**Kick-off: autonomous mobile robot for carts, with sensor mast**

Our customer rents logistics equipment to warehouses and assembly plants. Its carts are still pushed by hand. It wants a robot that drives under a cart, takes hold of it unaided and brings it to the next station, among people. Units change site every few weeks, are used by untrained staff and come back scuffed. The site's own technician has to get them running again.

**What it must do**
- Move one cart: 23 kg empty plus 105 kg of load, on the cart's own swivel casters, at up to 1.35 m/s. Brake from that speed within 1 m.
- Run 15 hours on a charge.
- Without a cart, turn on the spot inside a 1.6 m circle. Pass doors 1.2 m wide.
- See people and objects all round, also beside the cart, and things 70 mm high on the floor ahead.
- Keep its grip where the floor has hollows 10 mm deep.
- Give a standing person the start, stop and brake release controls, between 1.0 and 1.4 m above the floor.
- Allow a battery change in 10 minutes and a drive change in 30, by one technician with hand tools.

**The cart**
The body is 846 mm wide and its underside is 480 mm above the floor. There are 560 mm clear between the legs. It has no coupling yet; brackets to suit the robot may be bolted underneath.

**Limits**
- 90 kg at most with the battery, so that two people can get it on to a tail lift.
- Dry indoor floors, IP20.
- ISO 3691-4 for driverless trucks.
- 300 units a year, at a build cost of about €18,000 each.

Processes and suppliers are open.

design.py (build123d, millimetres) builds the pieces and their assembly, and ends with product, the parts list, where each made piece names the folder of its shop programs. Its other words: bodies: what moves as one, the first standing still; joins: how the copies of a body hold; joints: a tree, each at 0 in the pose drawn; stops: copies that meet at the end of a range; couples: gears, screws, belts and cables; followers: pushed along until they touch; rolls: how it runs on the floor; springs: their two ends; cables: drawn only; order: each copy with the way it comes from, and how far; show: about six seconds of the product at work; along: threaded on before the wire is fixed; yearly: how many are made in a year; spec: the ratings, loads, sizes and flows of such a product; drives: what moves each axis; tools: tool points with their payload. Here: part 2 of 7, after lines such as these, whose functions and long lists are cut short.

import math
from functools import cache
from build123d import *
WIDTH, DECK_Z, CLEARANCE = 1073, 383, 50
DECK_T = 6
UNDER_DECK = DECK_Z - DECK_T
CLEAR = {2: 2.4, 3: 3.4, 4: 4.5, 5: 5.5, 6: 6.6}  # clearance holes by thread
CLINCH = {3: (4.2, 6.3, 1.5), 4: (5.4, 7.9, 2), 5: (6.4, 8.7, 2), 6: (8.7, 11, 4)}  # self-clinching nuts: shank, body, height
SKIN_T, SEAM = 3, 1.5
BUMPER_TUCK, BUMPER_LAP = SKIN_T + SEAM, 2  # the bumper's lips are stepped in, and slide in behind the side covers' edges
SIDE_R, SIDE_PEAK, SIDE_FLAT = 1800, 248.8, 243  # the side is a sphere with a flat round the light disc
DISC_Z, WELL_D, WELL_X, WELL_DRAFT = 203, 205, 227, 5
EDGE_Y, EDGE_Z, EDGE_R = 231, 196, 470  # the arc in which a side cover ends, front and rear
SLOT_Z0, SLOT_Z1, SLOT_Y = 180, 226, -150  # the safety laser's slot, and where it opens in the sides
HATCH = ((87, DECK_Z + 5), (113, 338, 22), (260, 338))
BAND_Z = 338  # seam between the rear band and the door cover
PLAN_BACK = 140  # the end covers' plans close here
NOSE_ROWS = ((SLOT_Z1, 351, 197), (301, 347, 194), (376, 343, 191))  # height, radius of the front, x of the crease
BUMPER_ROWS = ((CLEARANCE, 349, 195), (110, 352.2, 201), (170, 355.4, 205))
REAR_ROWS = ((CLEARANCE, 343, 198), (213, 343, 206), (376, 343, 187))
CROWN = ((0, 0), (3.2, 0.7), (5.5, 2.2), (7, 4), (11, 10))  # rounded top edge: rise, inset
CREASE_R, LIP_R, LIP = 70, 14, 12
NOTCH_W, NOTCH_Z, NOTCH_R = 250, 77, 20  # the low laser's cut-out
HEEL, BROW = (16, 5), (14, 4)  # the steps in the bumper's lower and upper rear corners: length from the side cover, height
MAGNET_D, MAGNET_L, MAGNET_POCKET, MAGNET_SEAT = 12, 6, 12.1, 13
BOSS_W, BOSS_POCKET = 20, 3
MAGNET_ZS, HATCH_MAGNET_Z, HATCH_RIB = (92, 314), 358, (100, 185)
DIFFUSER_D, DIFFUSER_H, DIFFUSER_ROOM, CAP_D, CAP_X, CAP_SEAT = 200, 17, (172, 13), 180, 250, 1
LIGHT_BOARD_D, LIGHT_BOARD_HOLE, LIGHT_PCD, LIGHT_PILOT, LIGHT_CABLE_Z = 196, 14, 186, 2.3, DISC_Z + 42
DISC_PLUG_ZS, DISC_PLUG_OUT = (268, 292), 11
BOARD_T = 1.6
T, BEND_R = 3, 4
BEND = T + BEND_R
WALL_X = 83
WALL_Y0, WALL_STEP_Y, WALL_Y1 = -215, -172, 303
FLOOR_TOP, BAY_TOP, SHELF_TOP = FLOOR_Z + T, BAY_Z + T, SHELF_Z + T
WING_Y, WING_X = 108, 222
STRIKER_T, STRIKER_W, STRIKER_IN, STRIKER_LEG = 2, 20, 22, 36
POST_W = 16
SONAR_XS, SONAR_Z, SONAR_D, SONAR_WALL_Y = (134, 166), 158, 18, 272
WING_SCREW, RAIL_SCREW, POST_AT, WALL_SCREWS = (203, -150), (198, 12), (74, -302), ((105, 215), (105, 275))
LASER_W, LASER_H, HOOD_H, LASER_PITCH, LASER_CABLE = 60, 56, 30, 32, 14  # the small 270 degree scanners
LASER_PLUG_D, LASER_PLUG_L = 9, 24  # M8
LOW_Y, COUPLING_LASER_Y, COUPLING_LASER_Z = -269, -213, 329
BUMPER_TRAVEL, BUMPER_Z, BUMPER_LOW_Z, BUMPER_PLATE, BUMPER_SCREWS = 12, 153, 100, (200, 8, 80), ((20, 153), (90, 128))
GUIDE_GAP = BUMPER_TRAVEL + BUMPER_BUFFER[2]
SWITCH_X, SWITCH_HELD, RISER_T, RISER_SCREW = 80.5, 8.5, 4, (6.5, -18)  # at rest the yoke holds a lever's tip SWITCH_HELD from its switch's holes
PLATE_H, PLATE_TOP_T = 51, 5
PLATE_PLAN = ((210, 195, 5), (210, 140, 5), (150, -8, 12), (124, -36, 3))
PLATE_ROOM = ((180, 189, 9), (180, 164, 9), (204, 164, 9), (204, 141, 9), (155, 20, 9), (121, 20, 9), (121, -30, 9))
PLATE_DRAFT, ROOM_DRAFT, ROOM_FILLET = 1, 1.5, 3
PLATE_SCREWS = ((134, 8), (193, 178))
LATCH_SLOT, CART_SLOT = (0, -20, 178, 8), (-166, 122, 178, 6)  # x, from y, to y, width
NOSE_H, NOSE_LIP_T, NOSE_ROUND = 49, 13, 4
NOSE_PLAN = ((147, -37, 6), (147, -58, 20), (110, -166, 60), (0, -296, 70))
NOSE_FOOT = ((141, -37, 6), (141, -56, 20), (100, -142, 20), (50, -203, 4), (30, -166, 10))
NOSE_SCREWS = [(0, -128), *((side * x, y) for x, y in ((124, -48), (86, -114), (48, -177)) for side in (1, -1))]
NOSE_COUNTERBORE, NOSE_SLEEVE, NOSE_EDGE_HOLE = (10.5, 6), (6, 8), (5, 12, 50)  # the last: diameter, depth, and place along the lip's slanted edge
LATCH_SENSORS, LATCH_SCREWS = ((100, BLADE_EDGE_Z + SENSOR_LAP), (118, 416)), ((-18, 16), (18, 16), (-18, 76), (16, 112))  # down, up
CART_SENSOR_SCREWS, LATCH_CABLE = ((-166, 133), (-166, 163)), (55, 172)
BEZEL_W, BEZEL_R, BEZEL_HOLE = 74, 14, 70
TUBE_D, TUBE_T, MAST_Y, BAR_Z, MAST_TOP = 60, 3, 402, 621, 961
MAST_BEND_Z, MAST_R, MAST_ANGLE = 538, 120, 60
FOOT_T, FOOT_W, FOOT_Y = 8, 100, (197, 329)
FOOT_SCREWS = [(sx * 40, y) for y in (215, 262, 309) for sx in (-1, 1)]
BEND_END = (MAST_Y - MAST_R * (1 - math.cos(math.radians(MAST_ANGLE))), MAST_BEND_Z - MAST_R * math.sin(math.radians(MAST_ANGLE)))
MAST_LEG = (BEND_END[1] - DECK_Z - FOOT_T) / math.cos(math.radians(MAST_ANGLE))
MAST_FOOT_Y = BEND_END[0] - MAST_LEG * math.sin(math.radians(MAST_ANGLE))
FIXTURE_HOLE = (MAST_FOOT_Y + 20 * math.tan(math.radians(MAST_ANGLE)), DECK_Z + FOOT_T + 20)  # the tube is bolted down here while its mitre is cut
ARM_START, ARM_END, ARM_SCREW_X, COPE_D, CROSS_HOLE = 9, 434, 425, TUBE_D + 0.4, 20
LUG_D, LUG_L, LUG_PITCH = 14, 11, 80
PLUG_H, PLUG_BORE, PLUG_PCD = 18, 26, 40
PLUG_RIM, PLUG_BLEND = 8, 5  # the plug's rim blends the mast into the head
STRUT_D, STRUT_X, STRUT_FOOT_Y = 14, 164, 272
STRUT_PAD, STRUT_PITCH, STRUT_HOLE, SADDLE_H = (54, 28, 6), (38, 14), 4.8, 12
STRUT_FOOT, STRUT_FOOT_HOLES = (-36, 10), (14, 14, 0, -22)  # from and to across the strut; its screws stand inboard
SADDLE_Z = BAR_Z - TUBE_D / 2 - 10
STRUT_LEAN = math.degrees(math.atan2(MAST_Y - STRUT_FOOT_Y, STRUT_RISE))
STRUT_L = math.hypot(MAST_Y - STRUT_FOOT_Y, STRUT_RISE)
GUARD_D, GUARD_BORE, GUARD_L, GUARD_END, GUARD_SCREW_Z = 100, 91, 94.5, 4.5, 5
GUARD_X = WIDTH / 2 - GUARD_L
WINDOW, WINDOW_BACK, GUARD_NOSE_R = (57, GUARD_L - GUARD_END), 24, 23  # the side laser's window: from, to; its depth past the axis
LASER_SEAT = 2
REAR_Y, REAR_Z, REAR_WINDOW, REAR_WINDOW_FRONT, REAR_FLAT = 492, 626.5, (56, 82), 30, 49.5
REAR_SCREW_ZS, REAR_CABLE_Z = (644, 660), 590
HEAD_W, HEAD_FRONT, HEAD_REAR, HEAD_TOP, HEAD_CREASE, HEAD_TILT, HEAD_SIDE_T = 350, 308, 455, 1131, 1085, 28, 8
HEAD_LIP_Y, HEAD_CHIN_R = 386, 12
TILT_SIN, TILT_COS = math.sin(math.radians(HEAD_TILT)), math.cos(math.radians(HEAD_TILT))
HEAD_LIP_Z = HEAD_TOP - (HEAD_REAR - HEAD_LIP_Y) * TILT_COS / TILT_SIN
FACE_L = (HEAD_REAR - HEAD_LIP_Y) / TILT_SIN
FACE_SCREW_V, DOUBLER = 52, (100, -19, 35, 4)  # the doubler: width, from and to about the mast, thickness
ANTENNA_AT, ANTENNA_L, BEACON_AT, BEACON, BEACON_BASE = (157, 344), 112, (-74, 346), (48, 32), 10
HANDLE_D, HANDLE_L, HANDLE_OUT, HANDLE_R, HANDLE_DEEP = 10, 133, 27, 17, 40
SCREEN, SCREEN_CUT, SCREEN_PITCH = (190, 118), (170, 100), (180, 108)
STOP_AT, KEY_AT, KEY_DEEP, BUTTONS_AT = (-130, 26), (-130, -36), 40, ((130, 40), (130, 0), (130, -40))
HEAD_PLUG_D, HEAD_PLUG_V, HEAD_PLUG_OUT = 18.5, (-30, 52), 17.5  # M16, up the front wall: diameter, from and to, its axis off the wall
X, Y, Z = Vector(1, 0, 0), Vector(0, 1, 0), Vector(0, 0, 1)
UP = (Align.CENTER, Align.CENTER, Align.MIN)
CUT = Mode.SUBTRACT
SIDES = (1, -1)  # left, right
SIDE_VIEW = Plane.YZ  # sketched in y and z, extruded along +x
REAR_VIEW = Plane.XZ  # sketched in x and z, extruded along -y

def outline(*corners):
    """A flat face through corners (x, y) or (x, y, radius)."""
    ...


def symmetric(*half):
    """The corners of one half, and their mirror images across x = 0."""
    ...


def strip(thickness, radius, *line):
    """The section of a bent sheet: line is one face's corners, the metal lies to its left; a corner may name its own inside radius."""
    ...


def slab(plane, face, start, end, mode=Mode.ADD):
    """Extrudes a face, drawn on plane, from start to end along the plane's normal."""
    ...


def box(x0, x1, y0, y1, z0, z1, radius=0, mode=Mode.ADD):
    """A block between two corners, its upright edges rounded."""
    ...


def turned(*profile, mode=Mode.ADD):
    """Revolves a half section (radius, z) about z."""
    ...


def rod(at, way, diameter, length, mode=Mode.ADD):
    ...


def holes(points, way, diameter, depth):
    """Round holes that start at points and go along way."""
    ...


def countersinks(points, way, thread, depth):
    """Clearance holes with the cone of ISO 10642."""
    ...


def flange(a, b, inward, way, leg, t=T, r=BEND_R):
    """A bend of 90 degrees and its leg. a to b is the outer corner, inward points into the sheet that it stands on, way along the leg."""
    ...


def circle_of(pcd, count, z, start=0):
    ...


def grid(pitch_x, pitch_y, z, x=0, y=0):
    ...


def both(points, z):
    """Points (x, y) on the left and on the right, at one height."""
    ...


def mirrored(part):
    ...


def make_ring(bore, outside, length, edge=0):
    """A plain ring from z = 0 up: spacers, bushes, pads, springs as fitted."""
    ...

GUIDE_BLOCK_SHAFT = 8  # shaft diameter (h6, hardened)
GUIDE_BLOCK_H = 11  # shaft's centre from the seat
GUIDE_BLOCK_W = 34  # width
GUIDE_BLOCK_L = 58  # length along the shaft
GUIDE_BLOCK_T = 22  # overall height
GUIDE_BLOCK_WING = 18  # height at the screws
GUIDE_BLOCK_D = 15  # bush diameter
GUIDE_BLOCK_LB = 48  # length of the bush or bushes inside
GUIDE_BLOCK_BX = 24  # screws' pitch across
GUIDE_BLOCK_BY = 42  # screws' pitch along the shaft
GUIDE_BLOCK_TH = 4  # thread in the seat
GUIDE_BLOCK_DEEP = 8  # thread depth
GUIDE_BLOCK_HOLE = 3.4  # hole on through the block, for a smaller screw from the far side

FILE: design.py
def make_guide_block():
    with BuildPart() as block:
        with BuildSketch(Plane.XZ):  # an extrusion: two wings and a raised middle over the bush
            with BuildLine():
                Polyline((0, 0), (GUIDE_BLOCK_W / 2, 0), (GUIDE_BLOCK_W / 2, GUIDE_BLOCK_WING), (GUIDE_BLOCK_D * 0.45, GUIDE_BLOCK_WING), (GUIDE_BLOCK_D * 0.35, GUIDE_BLOCK_T), (0, GUIDE_BLOCK_T), close=True)
            make_face()
            mirror(about=Plane.YZ)
        extrude(amount=GUIDE_BLOCK_L / 2, both=True)
        with Locations(Location((0, 0, GUIDE_BLOCK_H), (90, 0, 0))):
            Cylinder(GUIDE_BLOCK_D / 2, GUIDE_BLOCK_L, mode=Mode.SUBTRACT)
            Cylinder(GUIDE_BLOCK_D / 2, GUIDE_BLOCK_LB)  # the bush, held by a retaining ring at each end
            Cylinder(GUIDE_BLOCK_D * 0.3 + GUIDE_BLOCK_SHAFT * 0.2, GUIDE_BLOCK_LB, mode=Mode.SUBTRACT)
            Cylinder(GUIDE_BLOCK_D * 0.3 + GUIDE_BLOCK_SHAFT * 0.2, GUIDE_BLOCK_LB - GUIDE_BLOCK_D * 0.06)
            Cylinder(GUIDE_BLOCK_SHAFT / 2 + 0.02, GUIDE_BLOCK_L, mode=Mode.SUBTRACT)
        with GridLocations(GUIDE_BLOCK_BX, GUIDE_BLOCK_BY, 2, 2):
            Cylinder(GUIDE_BLOCK_HOLE / 2, GUIDE_BLOCK_T, align=(Align.CENTER, Align.CENTER, Align.MIN), mode=Mode.SUBTRACT)
            Cylinder(GUIDE_BLOCK_TH / 2, GUIDE_BLOCK_DEEP, align=(Align.CENTER, Align.CENTER, Align.MIN), mode=Mode.SUBTRACT)
    return block.part


SWITCH_HX = -8.6  # lever's hinge along x
SWITCH_HY = 7.6  # lever's hinge above the mounting holes
SWITCH_REACH = 16  # lever's length from its hinge
SWITCH_LIFT = 12.5  # lever's slope at rest
SWITCH_WIDE = 3.6  # lever width
SWITCH_ROLLER = 0  # roller diameter, 0 for a plain lever
SWITCH_RISE = 0  # roller's axis above the lever
SWITCH_L = 19.8  # case length
SWITCH_H = 10.2  # case height
SWITCH_T = 6.4  # case thickness
SWITCH_BELOW = 2.9  # mounting holes above the case's foot
SWITCH_PITCH = 9.5  # between the mounting holes
SWITCH_HOLE = 2.35  # mounting hole
SWITCH_PX = -2.5  # plunger from the middle, along x
SWITCH_PD = 2  # plunger diameter
SWITCH_TX = [-8, 0.8, 8]  # terminals along x
SWITCH_TERM_W = 3.2  # terminal width
SWITCH_TERM_L = 6.4  # terminal length
SWITCH_TERM_T = 0.5  # terminal thickness
SWITCH_EYE = 1.6  # hole in the terminal, 0 for none


def make_switch_case():
    top = SWITCH_H - SWITCH_BELOW
    with BuildPart() as case:
        with Locations((0, top - SWITCH_H / 2, SWITCH_T / 2)):
            Box(SWITCH_L, SWITCH_H, SWITCH_T)
        chamfer(case.edges().filter_by(Axis.Z), 0.4)
        with Locations((-SWITCH_PITCH / 2, 0, SWITCH_T / 2), (SWITCH_PITCH / 2, 0, SWITCH_T / 2)):
            Cylinder(SWITCH_HOLE / 2, SWITCH_T, mode=Mode.SUBTRACT)
        with Locations((SWITCH_PX, top - 1.4, SWITCH_T / 2)):
            Box(SWITCH_PD + 0.9, 2.8, SWITCH_PD + 0.1, mode=Mode.SUBTRACT)  # the plunger's guide
        with Locations((SWITCH_HX, SWITCH_HY, SWITCH_T / 2)):
            Cylinder(0.65, SWITCH_WIDE + 0.2, mode=Mode.SUBTRACT)  # groove for the lever's hinge
        with BuildSketch(Plane.XY.offset(SWITCH_T - 1.2)):
            with Locations((0, top - SWITCH_H / 2)):
                Rectangle(SWITCH_L, SWITCH_H)
                Rectangle(SWITCH_L - 0.4, SWITCH_H - 0.4, mode=Mode.SUBTRACT)
        extrude(amount=0.15, mode=Mode.SUBTRACT)  # joint of case and cover
    return case.part


def make_switch_lever():
    under = (SWITCH_PX - SWITCH_HX) * math.tan(math.radians(SWITCH_LIFT)) + SWITCH_HY  # the lever's height over the plunger
    foot = SWITCH_H - SWITCH_BELOW - 1
    with BuildPart() as lever:
        with Locations(Location((SWITCH_HX, SWITCH_HY, SWITCH_T / 2), (0, 0, SWITCH_LIFT))):
            Cylinder(0.6, SWITCH_WIDE)  # rolled end, the hinge
            with Locations((SWITCH_REACH / 2, 0, 0)):
                Box(SWITCH_REACH, 0.3, SWITCH_WIDE)
            if SWITCH_ROLLER:
                with Locations((SWITCH_REACH, SWITCH_RISE / 2 + 0.3, SWITCH_WIDE / 2 - 0.15), (SWITCH_REACH, SWITCH_RISE / 2 + 0.3, 0.15 - SWITCH_WIDE / 2)):
                    Box(2, SWITCH_RISE + 0.9, 0.3)  # ears
                with Locations((SWITCH_REACH, SWITCH_RISE, 0)):
                    Cylinder(SWITCH_ROLLER / 2, SWITCH_WIDE - 0.6)
                    Cylinder(0.6, SWITCH_WIDE + 0.4)
        with Locations(Location((SWITCH_PX, (under - 0.1 + foot) / 2, SWITCH_T / 2), (90, 0, 0))):
            Cylinder(SWITCH_PD / 2, under - 0.1 - foot)  # the plunger, which follows the lever
    return lever.part


def make_switch_terminals():
    with BuildPart() as tabs:
        with Locations(*[(x, -SWITCH_BELOW - SWITCH_TERM_L / 2, SWITCH_T / 2) for x in SWITCH_TX]):
            Box(SWITCH_TERM_T, SWITCH_TERM_L, SWITCH_TERM_W)
        if SWITCH_EYE:
            with Locations(*[Location((x, -SWITCH_BELOW - SWITCH_TERM_L + 2.2, SWITCH_T / 2), (0, 90, 0)) for x in SWITCH_TX]):
                Cylinder(SWITCH_EYE / 2, 2, mode=Mode.SUBTRACT)
    return tabs.part


FAN_S = 40  # side of the square frame
FAN_T = 10  # depth of the frame
FAN_P = 32  # pitch of the four screw holes
FAN_HOLE = 3.5  # screw hole
FAN_FL = 5  # thickness of each of the two flanges
FAN_BORE = 37.4  # air duct's inner diameter
FAN_HUB = 21  # rotor hub's diameter
FAN_BLADES = 7  # blades
FAN_ARMS = 3  # struts that hold the motor
FAN_ARM = 2  # depth of the struts
FAN_WIRE = 1.2  # lead's outer diameter


def make_fan_frame():
    with BuildPart() as frame:
        with BuildSketch(Plane.XY, Plane.XY.offset(FAN_T - FAN_FL)):
            RectangleRounded(FAN_S, FAN_S, (FAN_S - FAN_P) * 0.42)
        extrude(amount=FAN_FL)
        with Locations((0, 0, FAN_T / 2)):
            Cylinder(FAN_S / 2 - 0.2, FAN_T)
            Cylinder(FAN_BORE / 2, FAN_T, mode=Mode.SUBTRACT)
        with Locations((0, 0, FAN_ARM / 2)):
            Cylinder(FAN_HUB / 2, FAN_ARM)  # motor's base, with the circuit board inside
        reach = (FAN_BORE + 1 - FAN_HUB) / 2 + 1
        for k in range(FAN_ARMS):
            with Locations(Location((0, 0, 0), (0, 0, 360 / FAN_ARMS * k - 90)) * Location((FAN_HUB / 2 - 1 + reach / 2, 0, FAN_ARM / 2))):
                Box(reach, 2 * FAN_WIRE + 1.4, FAN_ARM)
        with Locations(*[(x, y, FAN_T / 2) for x in (-FAN_P / 2, FAN_P / 2) for y in (-FAN_P / 2, FAN_P / 2)]):
            Cylinder(FAN_HOLE / 2, FAN_T, mode=Mode.SUBTRACT)
        with Locations((0, -FAN_HUB / 2 + 1 - FAN_S / 2, FAN_WIRE / 2)):
            Box(2 * FAN_WIRE + 0.1, FAN_S, FAN_WIRE + 0.1, mode=Mode.SUBTRACT)  # the leads' channel, out through the flange
    return frame.part


def make_fan_rotor():
    low, high = FAN_ARM + 0.4, FAN_T - 0.5
    tall, tip = high - low - 0.8, FAN_BORE / 2 - 0.012 * FAN_S - 0.1
    with BuildPart() as blade:
        for r, lean in ((FAN_HUB / 2 - 0.6, 48), (tip + 2, 28)):
            c, s = math.cos(math.radians(lean)), math.sin(math.radians(lean))
            half = tall / s / 2 * 0.94
            with BuildSketch(Plane((r, 0, (low + high) / 2), (0, c, s), (1, 0, 0))):
                with BuildLine():
                    ThreePointArc((-half, 0), (0, half * 0.14 + 0.5 + FAN_S / 150), (half, 0))
                    ThreePointArc((half, 0), (0, half * 0.14), (-half, 0))
                make_face()
        loft()
        with Locations((0, 0, (low + high) / 2)):
            Cylinder(tip, high - low, mode=Mode.INTERSECT)
    with BuildPart() as rotor:
        with Locations((0, 0, (low + high) / 2)):
            Cylinder(FAN_HUB / 2, high - low)
        fillet(rotor.edges().group_by(Axis.Z)[-1], FAN_HUB * 0.04)
        for k in range(FAN_BLADES):
            add(blade.part.rotate(Axis.Z, 360 / FAN_BLADES * k))
    return rotor.part


def make_fan_leads():
    start, end = -FAN_HUB / 2 + 0.9, -FAN_S / 2 - 12  # the first 12 mm of about 300
    with BuildPart() as leads:
        with Locations(*[Location((x, (start + end) / 2, FAN_WIRE / 2), (90, 0, 0)) for x in (-FAN_WIRE / 2, FAN_WIRE / 2)]):
            Cylinder(FAN_WIRE / 2 - 0.02, start - end)
    return leads.part


RING_TERMINAL_HOLE = 4.3  # hole in the ring
RING_TERMINAL_B = 8.5  # ring's outer diameter
RING_TERMINAL_T = 0.8  # ring thickness
RING_TERMINAL_F = 7.8  # from the stud's axis to the sleeve
RING_TERMINAL_H = 10.5  # sleeve length
RING_TERMINAL_BARREL = 4.0  # barrel's outer diameter; its bore is BARREL - 2 T
RING_TERMINAL_BARRELL = 4.8  # barrel length
RING_TERMINAL_SLEEVE = 4.9  # sleeve diameter before crimping


def make_ring_terminal_terminal():
    with BuildPart() as terminal:
        with BuildSketch():
            Circle(RING_TERMINAL_B / 2)
            with Locations((RING_TERMINAL_F / 2 - 0.1, 0)):
                Rectangle(RING_TERMINAL_F - 0.2, 0.85 * RING_TERMINAL_BARREL)  # the neck, which runs into the barrel
            Circle(RING_TERMINAL_HOLE / 2, mode=Mode.SUBTRACT)
        extrude(amount=RING_TERMINAL_T)
        with BuildSketch(Plane.YZ.offset(RING_TERMINAL_F - 0.8)):
            with Locations((0, RING_TERMINAL_BARREL / 2)):
                Circle(RING_TERMINAL_BARREL / 2)
                Circle(RING_TERMINAL_BARREL / 2 - RING_TERMINAL_T, mode=Mode.SUBTRACT)
        extrude(amount=RING_TERMINAL_BARRELL)
    return terminal.part


def make_ring_terminal_sleeve():
    with BuildPart() as sleeve:
        with BuildSketch(Plane.YZ.offset(RING_TERMINAL_F)):
            with Locations((0, RING_TERMINAL_BARREL / 2)):
                Circle(RING_TERMINAL_SLEEVE / 2)
                Circle(RING_TERMINAL_BARREL / 2 + 0.03, mode=Mode.SUBTRACT)
        extrude(amount=RING_TERMINAL_H)
        fillet(sleeve.edges().filter_by(GeomType.CIRCLE).group_by(Axis.X)[-1].sort_by(SortBy.RADIUS)[-1], 0.2)
    return sleeve.part


# ---------------------------------------------------------------- covers

def edge_y(z):
    """Where a side cover ends, at height z."""
    return EDGE_Y - EDGE_R + math.sqrt(EDGE_R ** 2 - (z - EDGE_Z) ** 2)


def side_x(y, z, inset=0):
    """The side's surface, or one that lies inset behind it."""
    return SIDE_PEAK - SIDE_R + math.sqrt((SIDE_R - inset) ** 2 - y ** 2 - (z - DISC_Z) ** 2)


def plan(z, radius, crease, inset=0, way=-1, tuck=0):
    """The outline of the front (way -1) or rear end at height z: a round middle, a flat cheek and a lip in line with each side, or tuck inside it."""
    cheek, lip = (crease, way * math.sqrt(radius ** 2 - crease ** 2)), edge_y(z) + LIP
    corner, back = (side_x(lip, z) - tuck, way * lip), (side_x(lip, z) - tuck + 0.12 * (lip - PLAN_BACK), way * PLAN_BACK)
    with BuildSketch() as section:
        with BuildLine():
            ThreePointArc((-cheek[0], cheek[1]), (0, way * radius), cheek)
            Polyline(*symmetric(cheek, corner, back))
        make_face()
        fillet([v for v in section.vertices() if abs(v.Y - cheek[1]) < 0.01], CREASE_R)
        fillet([v for v in section.vertices() if abs(v.Y - corner[1]) < 0.01], LIP_R)
        if inset:
            offset(amount=-inset, kind=Kind.INTERSECTION)
    face = section.face()
    return face if face.normal_at().Z > 0 else -face


@cache
def end_body(rows, wall, way, tuck=0):
    """The solid of an end cover, or with wall the room inside it; its crown runs on past the cover's top."""
    (z0, r0, c0), (z1, r1, c1) = rows[0], rows[-1]
    steep = [math.atan2(b[1] - a[1], b[0] - a[0]) for a, b in zip(CROWN, CROWN[1:])]
    leans = [0, *((a + b) / 2 for a, b in zip(steep, steep[1:])), steep[-1]]
    with BuildPart() as body:
        loft([Pos(0, 0, z) * plan(z, r, c, wall, way, tuck) for z, r, c in rows])
        loft([Pos(0, 0, z1 + rise - wall * math.sin(lean)) * plan(z1, r1, c1, inset + wall * math.cos(lean), way, tuck) for (rise, inset), lean in zip(CROWN, leans)], ruled=True)
    return body.part


def between_edges(grow):
    """The side view between the two end arcs."""
    z0, z1 = CLEARANCE - 20, DECK_Z + 20
    with BuildSketch() as view:
        with BuildLine():
            for way in SIDES:
                ThreePointArc(*((way * (edge_y(z) + grow), z) for z in (z0, EDGE_Z, z1)))
            for z in (z0, z1):
                Line((-edge_y(z) - grow, z), (edge_y(z) + grow, z))
        make_face()
    return view.face()


def end_cover(rows, way, z0, z1, seam, tuck=0):
    """The shell of an end cover between two heights, trimmed to the side covers' arcs."""
    add(end_body(rows, 0, way, tuck))
    add(end_body(rows, SKIN_T, way, tuck), mode=CUT)
    slab(SIDE_VIEW, between_edges(seam), -300, 300, CUT)
    box(-300, 300, -400, 400, z0, z1, mode=Mode.INTERSECT)


@cache
def make_nose_cover():
    with BuildPart() as cover:
        end_cover(NOSE_ROWS, -1, SLOT_Z1, DECK_Z, SEAM)
    return cover.part


def low_notch():
    return outline(*symmetric((NOTCH_W / 2 + 6, CLEARANCE - 20), (NOTCH_W / 2 - 2, NOTCH_Z, NOTCH_R)))


BUMPER_TOP = BUMPER_ROWS[-1][0] + CROWN[-2][0]
# the inner corners of heel and brow in side view, and which way each is open
BUMPER_STEPS = ((-edge_y(CLEARANCE) - HEEL[0], CLEARANCE + HEEL[1], -1), (-edge_y(BUMPER_TOP) - BROW[0], BUMPER_TOP - BROW[1], 1))


@cache
def make_bumper_cover():
    with BuildPart() as cover:
        end_cover(BUMPER_ROWS, -1, CLEARANCE, BUMPER_TOP, -BUMPER_LAP, BUMPER_TUCK)
        slab(REAR_VIEW, low_notch(), 250, 400, CUT)
        for y, z, way in BUMPER_STEPS:
            box(-300, 300, y, y + 40, *sorted((z, z + way * 20)), mode=CUT)
    return cover.part


@cache
def make_rear_band():
    with BuildPart() as cover:
        end_cover(REAR_ROWS, 1, BAND_Z + SEAM / 2, DECK_Z, SEAM)
    return cover.part


SONAR_EYES = [(side * x, SONAR_Z) for side in SIDES for x in SONAR_XS]


@cache
def make_door_cover():
    with BuildPart() as cover:
        end_cover(REAR_ROWS, 1, CLEARANCE, BAND_Z - SEAM / 2, SEAM)
        holes([(x, 260, z) for x, z in SONAR_EYES], Y, SONAR_D + 6, 100)
    return cover.part


def well_growth(x, wall):
    return wall + (x - SIDE_FLAT) * math.tan(math.radians(WELL_DRAFT))


@cache
def side_body(wall):
    """The solid of the left side, or with wall the room behind it: a sphere with a flat, the light disc's well, and the channel that runs forward from it."""
    floor, middle, half = WELL_X - wall, (SLOT_Z0 + SLOT_Z1) / 2, (SLOT_Z1 - SLOT_Z0) / 2
    low, high = well_growth(floor, wall), well_growth(SIDE_PEAK + 2, wall)
    limits = (200 - wall, SIDE_PEAK + 1, -250 - wall, 250 + wall, 20 - wall, 410 + wall)
    with BuildPart() as flat:
        box(limits[0] - 5, SIDE_FLAT - wall, -300, 300, 0, 430)
        with BuildSketch(SIDE_VIEW.offset(floor)) as keyhole:
            with Locations((0, DISC_Z)):
                Circle(WELL_D / 2 + low)
            with Locations((-140, middle)):
                Rectangle(280, 2 * (half + low))
            fillet([v for v in keyhole.vertices() if -150 < v.X < -50], 8 - low)
            fillet([v for v in keyhole.vertices() if v.X < -270], 10)
        extrude(amount=SIDE_FLAT - WELL_X + 1, taper=-WELL_DRAFT, mode=CUT)
        if not wall:
            fillet(flat.faces().sort_by(Axis.X)[-1].inner_wires()[0].edges(), SKIN_T)
    with BuildPart() as body:
        with Locations((SIDE_PEAK - SIDE_R, 0, DISC_Z)):
            Sphere(SIDE_R - wall, rotation=(0, 0, 180))
        box(*limits, mode=Mode.INTERSECT)
        if not wall:
            slab(REAR_VIEW, outline((floor, middle - half - low), (SIDE_PEAK + 2, middle - half - high), (SIDE_PEAK + 2, middle + half + high), (floor, middle + half + low)), 0, 300, CUT)
            fillet([e for e in body.edges().filter_by(GeomType.CIRCLE) if e.length > 200 and abs(e.center().Z - middle) < half + 2 and e.center().Y < -50], SKIN_T)
        add(flat.part, mode=Mode.INTERSECT)
    return body.part


def hatch_view(grow):
    """The service hatch in side view, grown by its seam."""
    (y0, z0), (y1, z1, r), (y2, z2) = HATCH
    return outline((y0 - grow, z0), (y1 - 0.7 * grow, z1 - grow, r + grow), (y2, z2 - grow), (y2, z0))


def slot_view():
    z0, z1 = SLOT_Z0 + 1.4, SLOT_Z1 - 1.4
    return outline((-280, z0), (SLOT_Y, z0, 3.5), (SLOT_Y, z1, 3.5), (-280, z1))


def side_shell():
    add(side_body(0))
    add(side_body(SKIN_T), mode=CUT)
    slab(SIDE_VIEW, between_edges(0), 210, 260, Mode.INTERSECT)
    box(210, 260, -300, 300, CLEARANCE, DECK_Z - 0.5, mode=Mode.INTERSECT)


LIGHT_SCREWS = [(WELL_X - SKIN_T, x, DISC_Z + y) for x, y, _ in circle_of(LIGHT_PCD, 3, 0, 90)]


@cache
def make_left_cover():
    with BuildPart() as cover:
        side_shell()
        slab(SIDE_VIEW, hatch_view(SEAM), 210, 260, CUT)
        slab(SIDE_VIEW, slot_view(), 210, 260, CUT)
        holes(LIGHT_SCREWS, X, CLEAR[3], SKIN_T)
        holes([(WELL_X - SKIN_T, 0, LIGHT_CABLE_Z)], X, LIGHT_BOARD_HOLE, SKIN_T)
    return cover.part


@cache
def make_right_cover():
    return mirrored(make_left_cover())


MAGNET_Y = WING_Y + STRIKER_IN


@cache
def make_left_hatch():
    with BuildPart() as hatch:
        side_shell()
        slab(SIDE_VIEW, hatch_view(0), 210, 260, Mode.INTERSECT)
        rib = [(WING_X + 1, y) for y in HATCH_RIB] + [(side_x(y, UNDER_DECK - 2, SKIN_T / 2), y) for y in reversed(HATCH_RIB)]
        slab(Plane.XY, outline(*rib), UNDER_DECK - 0.3 - SKIN_T, UNDER_DECK - 0.3)  # lies under the deck's edge, so that the hatch can't turn
        rod((WING_X, MAGNET_Y, HATCH_MAGNET_Z), X, BOSS_W, side_x(MAGNET_Y, HATCH_MAGNET_Z, SKIN_T / 2) - WING_X - 0.4)
        holes([(WING_X, MAGNET_Y, HATCH_MAGNET_Z)], X, MAGNET_D + 0.2, BOSS_POCKET)
    return hatch.part


@cache
def make_right_hatch():
    return mirrored(make_left_hatch())


def cone_radius(rows, z):
    return rows[0][1] + (rows[-1][1] - rows[0][1]) * (z - rows[0][0]) / (rows[-1][0] - rows[0][0]) - SKIN_T


NOSE_MAGNET_Z, REAR_MAGNET_X = NOSE_ROWS[1][0], WALL_X + STRIKER_IN
SIDE_BOSS = (side_x(MAGNET_Y, MAGNET_ZS[0], SKIN_T) - WING_X - 0.1, math.degrees(math.asin(math.hypot(MAGNET_Y, DISC_Z - MAGNET_ZS[0]) / SIDE_R)))  # length, mitre
FRONT_BOSS = (math.sqrt(cone_radius(NOSE_ROWS, NOSE_MAGNET_Z) ** 2 - POST_AT[0] ** 2) + POST_AT[1] - POST_W / 2 - 0.25, 12.8)
REAR_BOSS = (math.sqrt(cone_radius(REAR_ROWS, DISC_Z) ** 2 - REAR_MAGNET_X ** 2) - WALL_Y1 - 0.36, 18)
BUMPER_FRONT = FRONT_BOSS[0] + 0.25 - math.sqrt(cone_radius(BUMPER_ROWS, BUMPER_Z) ** 2 - POST_AT[0] ** 2)  # the bumper frame's front
LOW_BOSS = (math.sqrt(cone_radius(BUMPER_ROWS, BUMPER_LOW_Z) ** 2 - POST_AT[0] ** 2) + BUMPER_FRONT - 0.25, FRONT_BOSS[1])
CORNER_BOSSES = {"Corner boss": (BUMPER_Z, (14.7, 3.3), 90), "Low corner boss": (BUMPER_LOW_Z, (10.4, 5.9), 83)}  # height; length and mitre; which way the mitre falls
BUMPER_BACK = BUMPER_FRONT + T + BUMPER_PLATE[1]
SHELF_FRONT = BUMPER_BACK + GUIDE_GAP
GUIDE_Y, GUIDE_Z, YOKE_Y = SHELF_FRONT + GUIDE_BLOCK_L / 2, SHELF_TOP + GUIDE_BLOCK_H, SHELF_FRONT + GUIDE_BLOCK_L
SWITCH_Y = YOKE_Y - SWITCH_HELD
SWITCH_PRESSED = SWITCH_LIFT - math.degrees(math.asin((SWITCH_HELD - SWITCH_HY - 0.15) / SWITCH_REACH))  # how far a lever is turned at rest


@cache
def make_boss(size, pocket=BOSS_POCKET):
    """A stub of square ABS bar that carries a magnet. It is set in its seat on the chassis, turned by its flats, and the cover is bonded onto its mitre there"""
    length, mitre = size
    with BuildPart() as boss:
        Box(BOSS_W, BOSS_W, length + 10, align=UP)
        split(bisect_by=Plane((0, 0, length), z_dir=Z.rotate(Axis.Y, mitre)), keep=Keep.BOTTOM)
        holes([(0, 0, 0)], Z, MAGNET_POCKET, pocket)
    return boss.part


def make_corner_boss(name):
    """Its magnet lies flush, and slides onto an arm of the bumper's frame as the cover goes on"""
    return make_boss(CORNER_BOSSES[name][1], MAGNET_L)


@cache
def make_magnet():
    with BuildPart() as magnet:
        Cylinder(MAGNET_D / 2, MAGNET_L, align=UP)
        chamfer(magnet.edges().filter_by(GeomType.CIRCLE), 0.2)
    return magnet.part


@cache
def make_light_board():
    with BuildPart() as board:
        Cylinder(LIGHT_BOARD_D / 2, BOARD_T, align=UP)
        holes([(0, LIGHT_CABLE_Z - DISC_Z, 0)], Z, LIGHT_BOARD_HOLE, BOARD_T)
        holes(circle_of(LIGHT_PCD, 3, 0, 90), Z, 3.2, BOARD_T)
    return board.part


@cache
def make_disc_plug():
    """A plug and socket in a light disc's lead, on a pad that is stuck inside the side cover"""
    half = (DISC_PLUG_ZS[1] - DISC_PLUG_ZS[0]) / 2
    with BuildPart() as plug:
        box(-10, 10, -10, 10, 0, 3, 2)
        box(-3, 3, -6, 6, 3, DISC_PLUG_OUT - 4)
        box(-6, 6, -half, 0.5, DISC_PLUG_OUT - 4, DISC_PLUG_OUT + 4, 1)
        box(-5, 5, 0, half, DISC_PLUG_OUT - 3, DISC_PLUG_OUT + 3, 1)
    return plug.part


@cache
def make_diffuser():
    r, (room, deep) = DIFFUSER_D / 2, DIFFUSER_ROOM
    with BuildPart() as diffuser:
        turned((room / 2, 0), (r, 0), (r, DIFFUSER_H, 2), (CAP_D / 2 + 0.1, DIFFUSER_H), (CAP_D / 2 + 0.1, DIFFUSER_H - CAP_SEAT), (0, DIFFUSER_H - CAP_SEAT), (0, deep), (room / 2, deep))
        holes(circle_of(LIGHT_PCD, 3, 0, 90), Z, LIGHT_PILOT, 11)
    return diffuser.part


CAP_H = CAP_X - WELL_X - BOARD_T - DIFFUSER_H + CAP_SEAT


@cache
def make_disc_cap():
    with BuildPart() as cap:
        turned((0, 0), (CAP_D / 2, 0), (CAP_D / 2, CAP_H, 3), (0, CAP_H))
    return cap.part


# ---------------------------------------------------------------- deck and coupling

DECK_SCREWS = both((WING_SCREW, RAIL_SCREW, POST_AT, *WALL_SCREWS), DECK_Z)
STRUT_FOOT_SCREWS = both([(STRUT_X + x, STRUT_FOOT_Y + y) for x, y, _ in grid(*STRUT_FOOT_HOLES)], DECK_Z)


def mast_opening():
    """The way for the mast's cables through its foot and the deck."""
    return outline(*symmetric((20, MAST_FOOT_Y - 48, 18), (20, MAST_FOOT_Y + 40, 18)))


@cache
def make_deck():
    inset, end = CROWN[-2][1] + 2 * SKIN_T, edge_y(DECK_Z) - 1
    with BuildPart() as deck:
        with BuildSketch(Plane.XY.offset(UNDER_DECK)):
            add(plan(*NOSE_ROWS[-1], inset, -1))
            add(plan(*REAR_ROWS[-1], inset, 1))
            Rectangle(600, 2 * end, mode=CUT)
            with BuildLine():
                for side in SIDES:
                    ThreePointArc(*((side * (side_x(y, DECK_Z, SKIN_T) - 0.6), y) for y in (-end, 0, end)))
                    Line(*((way * (side_x(end, DECK_Z, SKIN_T) - 0.6), side * end) for way in SIDES))
            make_face()
        extrude(amount=DECK_T)
        countersinks(DECK_SCREWS, -Z, 5, DECK_T)
        holes([(0, COUPLING_LASER_Y, DECK_Z)], -Z, BEZEL_HOLE, DECK_T)
        holes(both(PLATE_SCREWS, DECK_Z), -Z, CLEAR[6], DECK_T)
        holes([(*p, DECK_Z) for p in NOSE_SCREWS], -Z, 5, DECK_T)
        holes([(*p, DECK_Z) for p in LATCH_SCREWS + CART_SENSOR_SCREWS] + STRUT_FOOT_SCREWS, -Z, 4, DECK_T)
        holes([(*p, DECK_Z) for p in FOOT_SCREWS], -Z, CLINCH[6][0], DECK_T)
        holes([(*LATCH_CABLE, DECK_Z)], -Z, PLUG_BORE, DECK_T)
        slab(Plane.XY, mast_opening(), UNDER_DECK, DECK_Z, CUT)
    return deck.part


def slot_face(x, y0, y1, wide):
    return outline(*((x + i * wide / 2, y, wide / 2) for i, y in ((-1, y0), (1, y0), (1, y1), (-1, y1))))


@cache
def make_plate_casting(stock):
    """The coupling plate as it is cast, with this much to face off its top and its rim; it is widest at the top, where the mould parts."""
    with BuildPart() as room:
        slab(Plane.XY, outline(*symmetric(*PLATE_ROOM)), -stock, PLATE_H - PLATE_TOP_T)
        draft(room.faces().filter_by(Axis.Z, reverse=True), Plane.XY, ROOM_DRAFT)
        fillet(room.faces().sort_by(Axis.Z)[-1].edges(), ROOM_FILLET)
    with BuildPart() as casting:
        slab(Plane.XY, outline(*symmetric(*PLATE_PLAN)), -stock, PLATE_H + stock)
        draft(casting.faces().filter_by(Axis.Z, reverse=True), Plane.XY.offset(PLATE_H), -PLATE_DRAFT)
        add(room.part, mode=CUT)
    return casting.part


@cache
def make_coupling_plate():
    with BuildPart() as plate:
        add(make_plate_casting(0))
        for slot in (LATCH_SLOT, CART_SLOT):
            slab(Plane.XY, slot_face(*slot), PLATE_H - PLATE_TOP_T, PLATE_H, CUT)
        holes(both(PLATE_SCREWS, 0), Z, 6, 18)
    return plate.part

@cache
def make_coupling_nose():
    with BuildPart() as nose:
        slab(Plane.XY, outline(*symmetric(*NOSE_PLAN)), NOSE_H - NOSE_LIP_T, NOSE_H)
        fillet(nose.faces().sort_by(Axis.Z)[-1].edges(), NOSE_ROUND)
        slab(Plane.XY, outline(*symmetric(*NOSE_FOOT)), 0, NOSE_H - NOSE_LIP_T)
        slab(Plane.XY, outline(*symmetric((108, -52, 10), (76, -104, 10))), 0, NOSE_H - NOSE_LIP_T, CUT)
        holes([(*p, NOSE_H) for p in NOSE_SCREWS], -Z, NOSE_SLEEVE[1] + 0.4, NOSE_H)
        holes([(*p, NOSE_H) for p in NOSE_SCREWS], -Z, *NOSE_COUNTERBORE)
        for side in SIDES:
            start, end = (Vector(side * x, y, NOSE_H - (NOSE_LIP_T + NOSE_ROUND) / 2) for x, y, _ in NOSE_PLAN[1:3])
            edge = (end - start).normalized()
            holes([start + edge * NOSE_EDGE_HOLE[2]], side * edge.cross(Z), *NOSE_EDGE_HOLE[:2])
    return nose.part


@cache
def make_bezel_blank():
    """The coupling laser's bezel as it is turned, before its square flange is milled."""
    laser, spigot, rim = LASER_W / 2, BEZEL_HOLE / 2, BEZEL_W / 2 + 10
    with BuildPart() as blank:
        turned((laser + 1, -DECK_T), (spigot - 0.5, -DECK_T), (spigot - 0.05, 0.5 - DECK_T), (spigot - 0.05, 0), (rim, 0), (rim, 3), (laser + 5, 3), (laser + 3, 5), (laser - 3, 5), (laser - 3, 3), (laser + 1, 3))
    return blank.part


@cache
def make_laser_bezel():
    r = BEZEL_W / 2
    with BuildPart() as bezel:
        add(make_bezel_blank())
        box(-r, r, -r, r, -DECK_T, 5, BEZEL_R, Mode.INTERSECT)
    return bezel.part


# ---------------------------------------------------------------- mast

@cache
def make_mast_tube():
    way = Vector(0, -math.sin(math.radians(MAST_ANGLE)), -math.cos(math.radians(MAST_ANGLE)))
    with BuildPart() as tube:
        with BuildLine() as path:
            upright = Line((0, MAST_Y, MAST_TOP - PLUG_RIM), (0, MAST_Y, MAST_BEND_Z))
            TangentArc(upright @ 1, (0, *BEND_END), tangent=-Z)
            Line((0, *BEND_END), Vector(0, *BEND_END) + way * (MAST_LEG + TUBE_D))
        with BuildSketch(Plane.XY.offset(MAST_TOP - PLUG_RIM)):
            with Locations((0, MAST_Y)):
                Circle(TUBE_D / 2)
                Circle(TUBE_D / 2 - TUBE_T, mode=CUT)
        sweep(path=path.line)
        split(bisect_by=Plane.XY.offset(DECK_Z + FOOT_T))
        holes([(-TUBE_D, MAST_Y, BAR_Z)], X, CROSS_HOLE, 2 * TUBE_D)
        holes([(0, MAST_Y, REAR_CABLE_Z)], Y, LASER_CABLE, TUBE_D)
        holes([(-TUBE_D, *FIXTURE_HOLE)], X, CLEAR[6], 2 * TUBE_D)
    return tube.part


@cache
def make_mast_foot():
    with BuildPart() as foot:
        box(-FOOT_W / 2, FOOT_W / 2, *FOOT_Y, 0, FOOT_T, 16)
        slab(Plane.XY, mast_opening(), 0, FOOT_T, CUT)
        holes([(*p, 0) for p in FOOT_SCREWS], Z, CLEAR[6], FOOT_T)
    return foot.part


PLUG_SCREWS = circle_of(PLUG_PCD, 3, 0, 90)


@cache
def make_mast_plug():
    fit = TUBE_D / 2 - TUBE_T - 0.15
    with BuildPart() as plug:
        turned((PLUG_BORE / 2, -PLUG_H), (fit - 1, -PLUG_H), (fit, 1 - PLUG_H), (fit, -PLUG_RIM), (TUBE_D / 2, -PLUG_RIM), (TUBE_D / 2, -0.5, PLUG_BLEND),
               (TUBE_D / 2 + PLUG_BLEND, -0.5), (TUBE_D / 2 + PLUG_BLEND, 0), (PLUG_BORE / 2, 0))
        holes(PLUG_SCREWS, -Z, 5, PLUG_H)
    return plug.part


SPIGOT_WAYS = (-Y, Y.rotate(Axis.X, 60), Y.rotate(Axis.X, -60))  # the radial screws at the left arm's end


@cache
def make_arm():
    """Half of the crossbar along +x, coped to the mast."""
    with BuildPart() as arm:
        with BuildSketch(SIDE_VIEW.offset(ARM_START)):
            Circle(TUBE_D / 2)
            Circle(TUBE_D / 2 - TUBE_T, mode=CUT)
        extrude(amount=ARM_END - ARM_START)
        holes([(0, 0, -TUBE_D)], Z, COPE_D, 2 * TUBE_D)
        for way in SPIGOT_WAYS:
            countersinks([X * ARM_SCREW_X + way * TUBE_D / 2], -way, 3, 2 * TUBE_T)
    return arm.part


@cache
def make_lug():
    return make_ring(5, LUG_D, LUG_L)


@cache
def make_saddle():
    """The block under the crossbar that takes a strut."""
    length, wide, _ = STRUT_PAD
    with BuildPart() as saddle:
        box(-length / 2, length / 2, -wide / 2, wide / 2, 0, SADDLE_H)
        holes([(-length, 0, BAR_Z - SADDLE_Z)], X, TUBE_D, 2 * length)
        holes(grid(*STRUT_PITCH, 0), Z, 4, SADDLE_H)
    return saddle.part


@cache
def make_strut_pad():
    length, wide, thick = STRUT_PAD
    with BuildPart() as pad:
        box(-length / 2, length / 2, -wide / 2, wide / 2, 0, thick, 2)
        holes(grid(*STRUT_PITCH, 0), Z, STRUT_HOLE, thick)
    return pad.part


@cache
def make_strut_foot():
    _, wide, thick = STRUT_PAD
    with BuildPart() as foot:
        box(*STRUT_FOOT, -wide / 2, wide / 2, 0, thick, 6)
        holes(grid(*STRUT_FOOT_HOLES), Z, STRUT_HOLE, thick)
    return foot.part


@cache
def make_strut():
    with BuildPart() as strut:
        rod((0, 0, -STRUT_D), Z, STRUT_D, STRUT_L + 2 * STRUT_D)
        split(bisect_by=Plane((0, 0, 0), z_dir=Z.rotate(Axis.X, STRUT_LEAN)))
        split(bisect_by=Plane((0, 0, STRUT_L), z_dir=Z.rotate(Axis.X, STRUT_LEAN)), keep=Keep.BOTTOM)
    return strut.part


LASER_SCREWS = [(side * LASER_PITCH / 2, 0) for side in SIDES]
GUARD_WAYS = (Y.rotate(Axis.Z, 50), Y.rotate(Axis.Z, -50))  # the screws between a guard and its base, toward the rear


def laser_seat(under):
    """The holes of a laser's base, whose metal begins at z = under."""
    holes([(x, y, under) for x, y in LASER_SCREWS], Z, CLEAR[3], 30)
    for way in GUARD_WAYS:
        holes([Z * GUARD_SCREW_Z + way * GUARD_BORE / 2], -way, 3, 8)


REGISTER = ((GUARD_D / 2, 0), (GUARD_BORE / 2 - 0.1, 0), (GUARD_BORE / 2 - 0.1, 9), (GUARD_BORE / 2 - 1.1, 10), (39.5, 10), (39.5, LASER_SEAT), (LASER_CABLE / 2, LASER_SEAT))


@cache
def make_side_laser_base():
    """A cup whose spigot goes into an arm; z runs outward from the guard's rim."""
    end, fit = ARM_END - GUARD_X, TUBE_D / 2 - TUBE_T - 0.2
    with BuildPart() as base:
        turned(*REGISTER, (LASER_CABLE / 2, -6), (21, -6), (21, end - 20), (fit - 1, end - 20), (fit, end - 19), (fit, end), (GUARD_D / 2 - 12, end), (GUARD_D / 2, -3))
        laser_seat(-6)
        for way in SPIGOT_WAYS:
            way = Vector(way.Z, way.Y, 0)
            holes([Z * (ARM_SCREW_X - GUARD_X) + way * TUBE_D / 2], -way, 3, 10)
    return base.part


@cache
def make_rear_laser_base():
    with BuildPart() as base:
        turned(*REGISTER[1:], (LASER_CABLE / 2, -6), (REAR_FLAT - 1.5, -6), (REAR_FLAT - 0.5, -5), (REAR_FLAT - 0.5, 0))
        laser_seat(-6)
    return base.part


@cache
def make_guard_cup():
    """What each laser guard is before its window is cut."""
    r, bore = GUARD_D / 2, GUARD_BORE / 2
    with BuildPart() as cup:
        turned((bore + 0.5, 0), (r, 0), (r, GUARD_L - 0.8), (r - 0.8, GUARD_L), (0, GUARD_L), (0, GUARD_L - GUARD_END), (bore, GUARD_L - GUARD_END), (bore, 0.5))
        for way in GUARD_WAYS:
            countersinks([Z * GUARD_SCREW_Z + way * r], -way, 3, 6)
    return cup.part


def side_window():
    return outline((-60, WINDOW[0]), (WINDOW_BACK, WINDOW[0], 24), (WINDOW_BACK, WINDOW[1], 8), (-60, WINDOW[1]))


def guard_end_cut():
    """What is taken from the side guard's end plate: its front half, but for a nose over the laser."""
    with BuildSketch() as cut:
        Rectangle(120, 60, align=(Align.CENTER, Align.MAX))
        with Locations((0, 6)):
            Circle(GUARD_NOSE_R, mode=CUT)
        fillet([v for v in cut.vertices() if abs(v.X) < 40], 8)
    return cut.face()


@cache
def make_side_guard():
    with BuildPart() as guard:
        add(make_guard_cup())
        slab(SIDE_VIEW, side_window(), -60, 60, CUT)
        slab(Plane.XY, guard_end_cut(), WINDOW[1], GUARD_L, CUT)
    return guard.part


def rear_window():
    r = (REAR_WINDOW[1] - REAR_WINDOW[0]) / 2
    return outline((60, REAR_WINDOW[0]), (-REAR_WINDOW_FRONT, REAR_WINDOW[0], r), (-REAR_WINDOW_FRONT, REAR_WINDOW[1], r), (60, REAR_WINDOW[1]))


@cache
def make_rear_guard():
    with BuildPart() as guard:
        add(make_guard_cup())
        slab(SIDE_VIEW, rear_window(), -60, 60, CUT)
        box(-20, 20, -60, -REAR_FLAT, 0, GUARD_L, mode=CUT)
        holes([(0, -REAR_FLAT, z - REAR_Z) for z in REAR_SCREW_ZS], Y, 4, 6)
    return guard.part


LUG_ZS, LUG_X, BRACKET_Y = (BAR_Z - LUG_PITCH / 2, BAR_Z + LUG_PITCH / 2), TUBE_D / 2 + LUG_L, REAR_Y - REAR_FLAT


@cache
def make_rear_bracket():
    """Four fingers reach round the crossbar to the lugs on the mast"""
    out, z0, z1 = LUG_X + T, LUG_ZS[0] - LUG_D / 2, LUG_ZS[1] + LUG_D / 2
    with BuildPart() as bracket:
        box(BEND - out, out - BEND, BRACKET_Y - T, BRACKET_Y, z0, z1)
        for side in SIDES:
            for z in LUG_ZS:
                flange((side * out, BRACKET_Y, z - LUG_D / 2), (side * out, BRACKET_Y, z + LUG_D / 2), -side * X, -Y, BRACKET_Y - MAST_Y + 8)
        holes([(-out, MAST_Y, z) for z in LUG_ZS], X, CLEAR[5], 2 * out)
        holes([(0, BRACKET_Y, z) for z in REAR_SCREW_ZS], -Y, CLEAR[4], T)
        holes([(0, BRACKET_Y, REAR_CABLE_Z)], -Y, LASER_CABLE, T)
    return bracket.part


@cache
def make_grommet(hole, panel):
    """A rubber grommet for this hole in a panel that lies from z = -panel to 0"""
    r = hole / 2
    with BuildPart() as grommet:
        turned((r - 2, 1.5), (r + 2, 1.5, 1), (r + 2, 0), (r, 0), (r, -panel), (r + 0.7, -panel), (r, -panel - 1.5), (r - 2, -panel - 1.5))
    return grommet.part


@cache
def make_cable_bush():
    """Lines a cable's way through the deck, or from the mast into the head"""
    r = PLUG_BORE / 2
    with BuildPart() as bush:
        turned((r - 1.5, 1.5, 1), (r + 2, 1.5), (r + 2, 0), (r + 0.02, 0), (r + 0.02, -10), (r - 0.5, -12), (r - 1.5, -12))
    return bush.part


@cache
def make_laser_body():
    """A 270 degree scanner, 4 m; it stands on z = 0, with two M3 holes and an M8 socket underneath. Its lead's plug is drawn in one with it"""
    with BuildPart() as body:
        box(-LASER_W / 2, LASER_W / 2, -LASER_W / 2, LASER_W / 2, 0, LASER_H - 10, 12)
        rod((0, 0, 0), Z, LASER_W, LASER_H)
        rod((0, 0, 0), -Z, LASER_PLUG_D, LASER_PLUG_L)
        holes([(x, y, 0) for x, y in LASER_SCREWS], Z, 3, 8)
    return body.part


@cache
def make_laser_window():
    with BuildPart() as window:
        turned((0, LASER_H), (26, LASER_H), (21, LASER_H + HOOD_H, 3), (0, LASER_H + HOOD_H))
    return window.part


# ---------------------------------------------------------------- operator head

HEAD_LINE = ((HEAD_LIP_Y, HEAD_TOP), (HEAD_FRONT, HEAD_TOP), (HEAD_FRONT, HEAD_CREASE), (HEAD_FRONT + (HEAD_CREASE - MAST_TOP) * TILT_SIN / TILT_COS, MAST_TOP, HEAD_CHIN_R),
             (HEAD_REAR, MAST_TOP, 10), (HEAD_REAR, HEAD_LIP_Z))
FACE = Plane((0, (HEAD_LIP_Y + HEAD_REAR) / 2, (HEAD_TOP + HEAD_LIP_Z) / 2), x_dir=-X, z_dir=(0, TILT_COS, TILT_SIN))  # the faceplate's underside
FRONT_WALL_W = FACE.to_local_coords(Vector(0, HEAD_FRONT, HEAD_CREASE)).Z + T  # the inside of the sloping front wall, from the faceplate
FACE_SCREWS = grid(HEAD_W - HEAD_SIDE_T, 2 * FACE_SCREW_V, 0)
HANDLE_ENDS = [FACE.from_local_coords((0, way * HANDLE_L / 2 - 6, -HANDLE_DEEP)) for way in SIDES]


@cache
def make_head_shell():
    with BuildPart() as shell:
        slab(SIDE_VIEW, strip(T, BEND_R, *HEAD_LINE), -HEAD_W / 2, HEAD_W / 2)
        holes(both([ANTENNA_AT], HEAD_TOP), -Z, 6.5, T)
        holes([(*BEACON_AT, HEAD_TOP)], -Z, 22.3, T)
        holes([(x, MAST_Y + y, MAST_TOP) for x, y, _ in PLUG_SCREWS], Z, CLEAR[5], T)
        holes([(0, MAST_Y, MAST_TOP)], Z, PLUG_BORE, T)
    return shell.part


@cache
def make_head_doubler():
    """Spreads the load of the mast's three screws over the shell's floor"""
    wide, y0, y1, thick = DOUBLER
    with BuildPart() as doubler:
        box(-wide / 2, wide / 2, y0, y1, 0, thick, 5)
        holes(PLUG_SCREWS, Z, CLEAR[5], thick)
        holes([(0, 0, 0)], Z, PLUG_BORE, thick)
    return doubler.part


@cache
def make_head_side():
    """Welded into each end of the shell; it lies from x = 0 to its thickness."""
    with BuildPart() as side:
        with BuildSketch(SIDE_VIEW) as view:
            add(outline(*((y, z) for y, z, *_ in HEAD_LINE)))
            add(strip(T, BEND_R, *HEAD_LINE), mode=CUT)
        extrude(view.sketch.faces().sort_by(SortBy.AREA)[-1], amount=HEAD_SIDE_T, dir=X)
        holes(HANDLE_ENDS, X, CLEAR[5], HEAD_SIDE_T)
        holes([FACE.from_local_coords((-HEAD_SIDE_T / 2, way * FACE_SCREW_V, 0)) for way in SIDES], -FACE.z_dir, 3, 9)
    return side.part


@cache
def make_faceplate():
    with BuildPart() as plate:
        box(-HEAD_W / 2, HEAD_W / 2, 2 - FACE_L / 2, FACE_L / 2 - 2, 0, T, 2)
        box(-SCREEN_CUT[0] / 2, SCREEN_CUT[0] / 2, -SCREEN_CUT[1] / 2, SCREEN_CUT[1] / 2, 0, T, 4, CUT)
        holes(FACE_SCREWS, Z, CLEAR[3], T)
        holes(grid(*SCREEN_PITCH, 0), Z, 3, T)
        holes([(*STOP_AT, 0), (*KEY_AT, 0)], Z, 22.3, T)
        box(KEY_AT[0] - 1.6, KEY_AT[0] + 1.6, KEY_AT[1], KEY_AT[1] + 13, 0, T, mode=CUT)  # keeps the key switch from turning
        holes([(*p, 0) for p in BUTTONS_AT], Z, 19.2, T)
    return plate.part


@cache
def make_head_plug():
    """Parts the panel's harness from the mast's cable, whose half passes the bush; its clip is stuck to the front wall"""
    (v0, v1), middle = HEAD_PLUG_V, sum(HEAD_PLUG_V) / 2
    with BuildPart() as plug:
        box(-14, 14, middle - 14, middle + 14, 0, 3, 2)
        box(-5, 5, middle - 8, middle + 8, 3, HEAD_PLUG_OUT)
        rod((0, v0, HEAD_PLUG_OUT), Y, HEAD_PLUG_D - 4, v1 - v0)
        rod((0, v0 + 12, HEAD_PLUG_OUT), Y, HEAD_PLUG_D, v1 - v0 - 24)
    return plug.part


@cache
def make_handle():
    with BuildPart() as handle:
        with BuildLine() as path:
            FilletPolyline((-HANDLE_L / 2, 0, 0), (-HANDLE_L / 2, 0, HANDLE_OUT), (HANDLE_L / 2, 0, HANDLE_OUT), (HANDLE_L / 2, 0, 0), radius=HANDLE_R)
        with BuildSketch():
            with Locations((-HANDLE_L / 2, 0)):
                Circle(HANDLE_D / 2)
        sweep(path=path.line)
        holes([(way * HANDLE_L / 2, 0, 0) for way in SIDES], Z, 5, 11)
    return handle.part


@cache
def make_antenna():
    with BuildPart() as antenna:
        turned((0, -12), (3, -12), (3, 0), (5, 0), (5, 30), (4.5, 34), (3.4, ANTENNA_L, 3), (0, ANTENNA_L))
    return antenna.part


@cache
def make_beacon():
    r = BEACON[0] / 2
    with BuildPart() as beacon:
        turned((0, -14), (11, -14), (11, 0), (r, 0), (r, BEACON_BASE), (9, BEACON_BASE), (9, BEACON[1] - 8), (0, BEACON[1] - 8))
    return beacon.part


@cache
def make_beacon_lens():
    """A ribbed, smoked cap over the beacon's column of LEDs."""
    r, high = BEACON[0] / 2, BEACON[1]
    with BuildPart() as lens:
        turned((r - 2.5, BEACON_BASE), (r, BEACON_BASE), (r - 0.6, high, 3), (0, high), (0, high - 2), (r - 3, high - 2))
        for z in range(BEACON_BASE + 3, high - 4, 5):
            turned((r - 1.2, z), (r + 1, z), (r + 1, z + 1), (r - 1.2, z + 1), mode=CUT)
    return lens.part


@cache
def make_key_switch_body():
    """A keylock switch for a 22 mm hole with a notch; its two solder tags end KEY_DEEP behind the panel's face."""
    with BuildPart() as body:
        turned((0, 6 - KEY_DEEP), (10, 6 - KEY_DEEP), (10, -16), (11, -16), (11, 0), (15, 0), (15, 7.5), (13.5, 9), (9.6, 9), (9.6, 2), (0, 2))
        box(-1.5, 1.5, 10, 12.7, -2, 0)
        for side in SIDES:
            box(side * 3 - 0.25, side * 3 + 0.25, -1.4, 1.4, -KEY_DEEP, 6 - KEY_DEEP)
    return body.part


@cache
def make_key_switch_lock():
    with BuildPart() as lock:
        turned((0, 2), (9.5, 2), (9.5, 9.4), (8.9, 10), (0, 10))
        slab(SIDE_VIEW, outline(*symmetric((4, 10), (4, 18), (12, 20, 5), (12, 40, 7))), -1, 1)
        holes([(-1, 0, 35)], X, 5, 2)
    return lock.part


@cache
def make_touchscreen():
    with BuildPart() as screen:
        box(-SCREEN[0] / 2, SCREEN[0] / 2, -SCREEN[1] / 2, SCREEN[1] / 2, 0, 3, 5)
        box(1 - SCREEN_CUT[0] / 2, SCREEN_CUT[0] / 2 - 1, 1 - SCREEN_CUT[1] / 2, SCREEN_CUT[1] / 2 - 1, -28, 0, 4)
        box(-77, 77, -43, 43, 2.2, 3, 1, CUT)
        holes(grid(*SCREEN_PITCH, 0), Z, CLEAR[3], 3)
    return screen.part
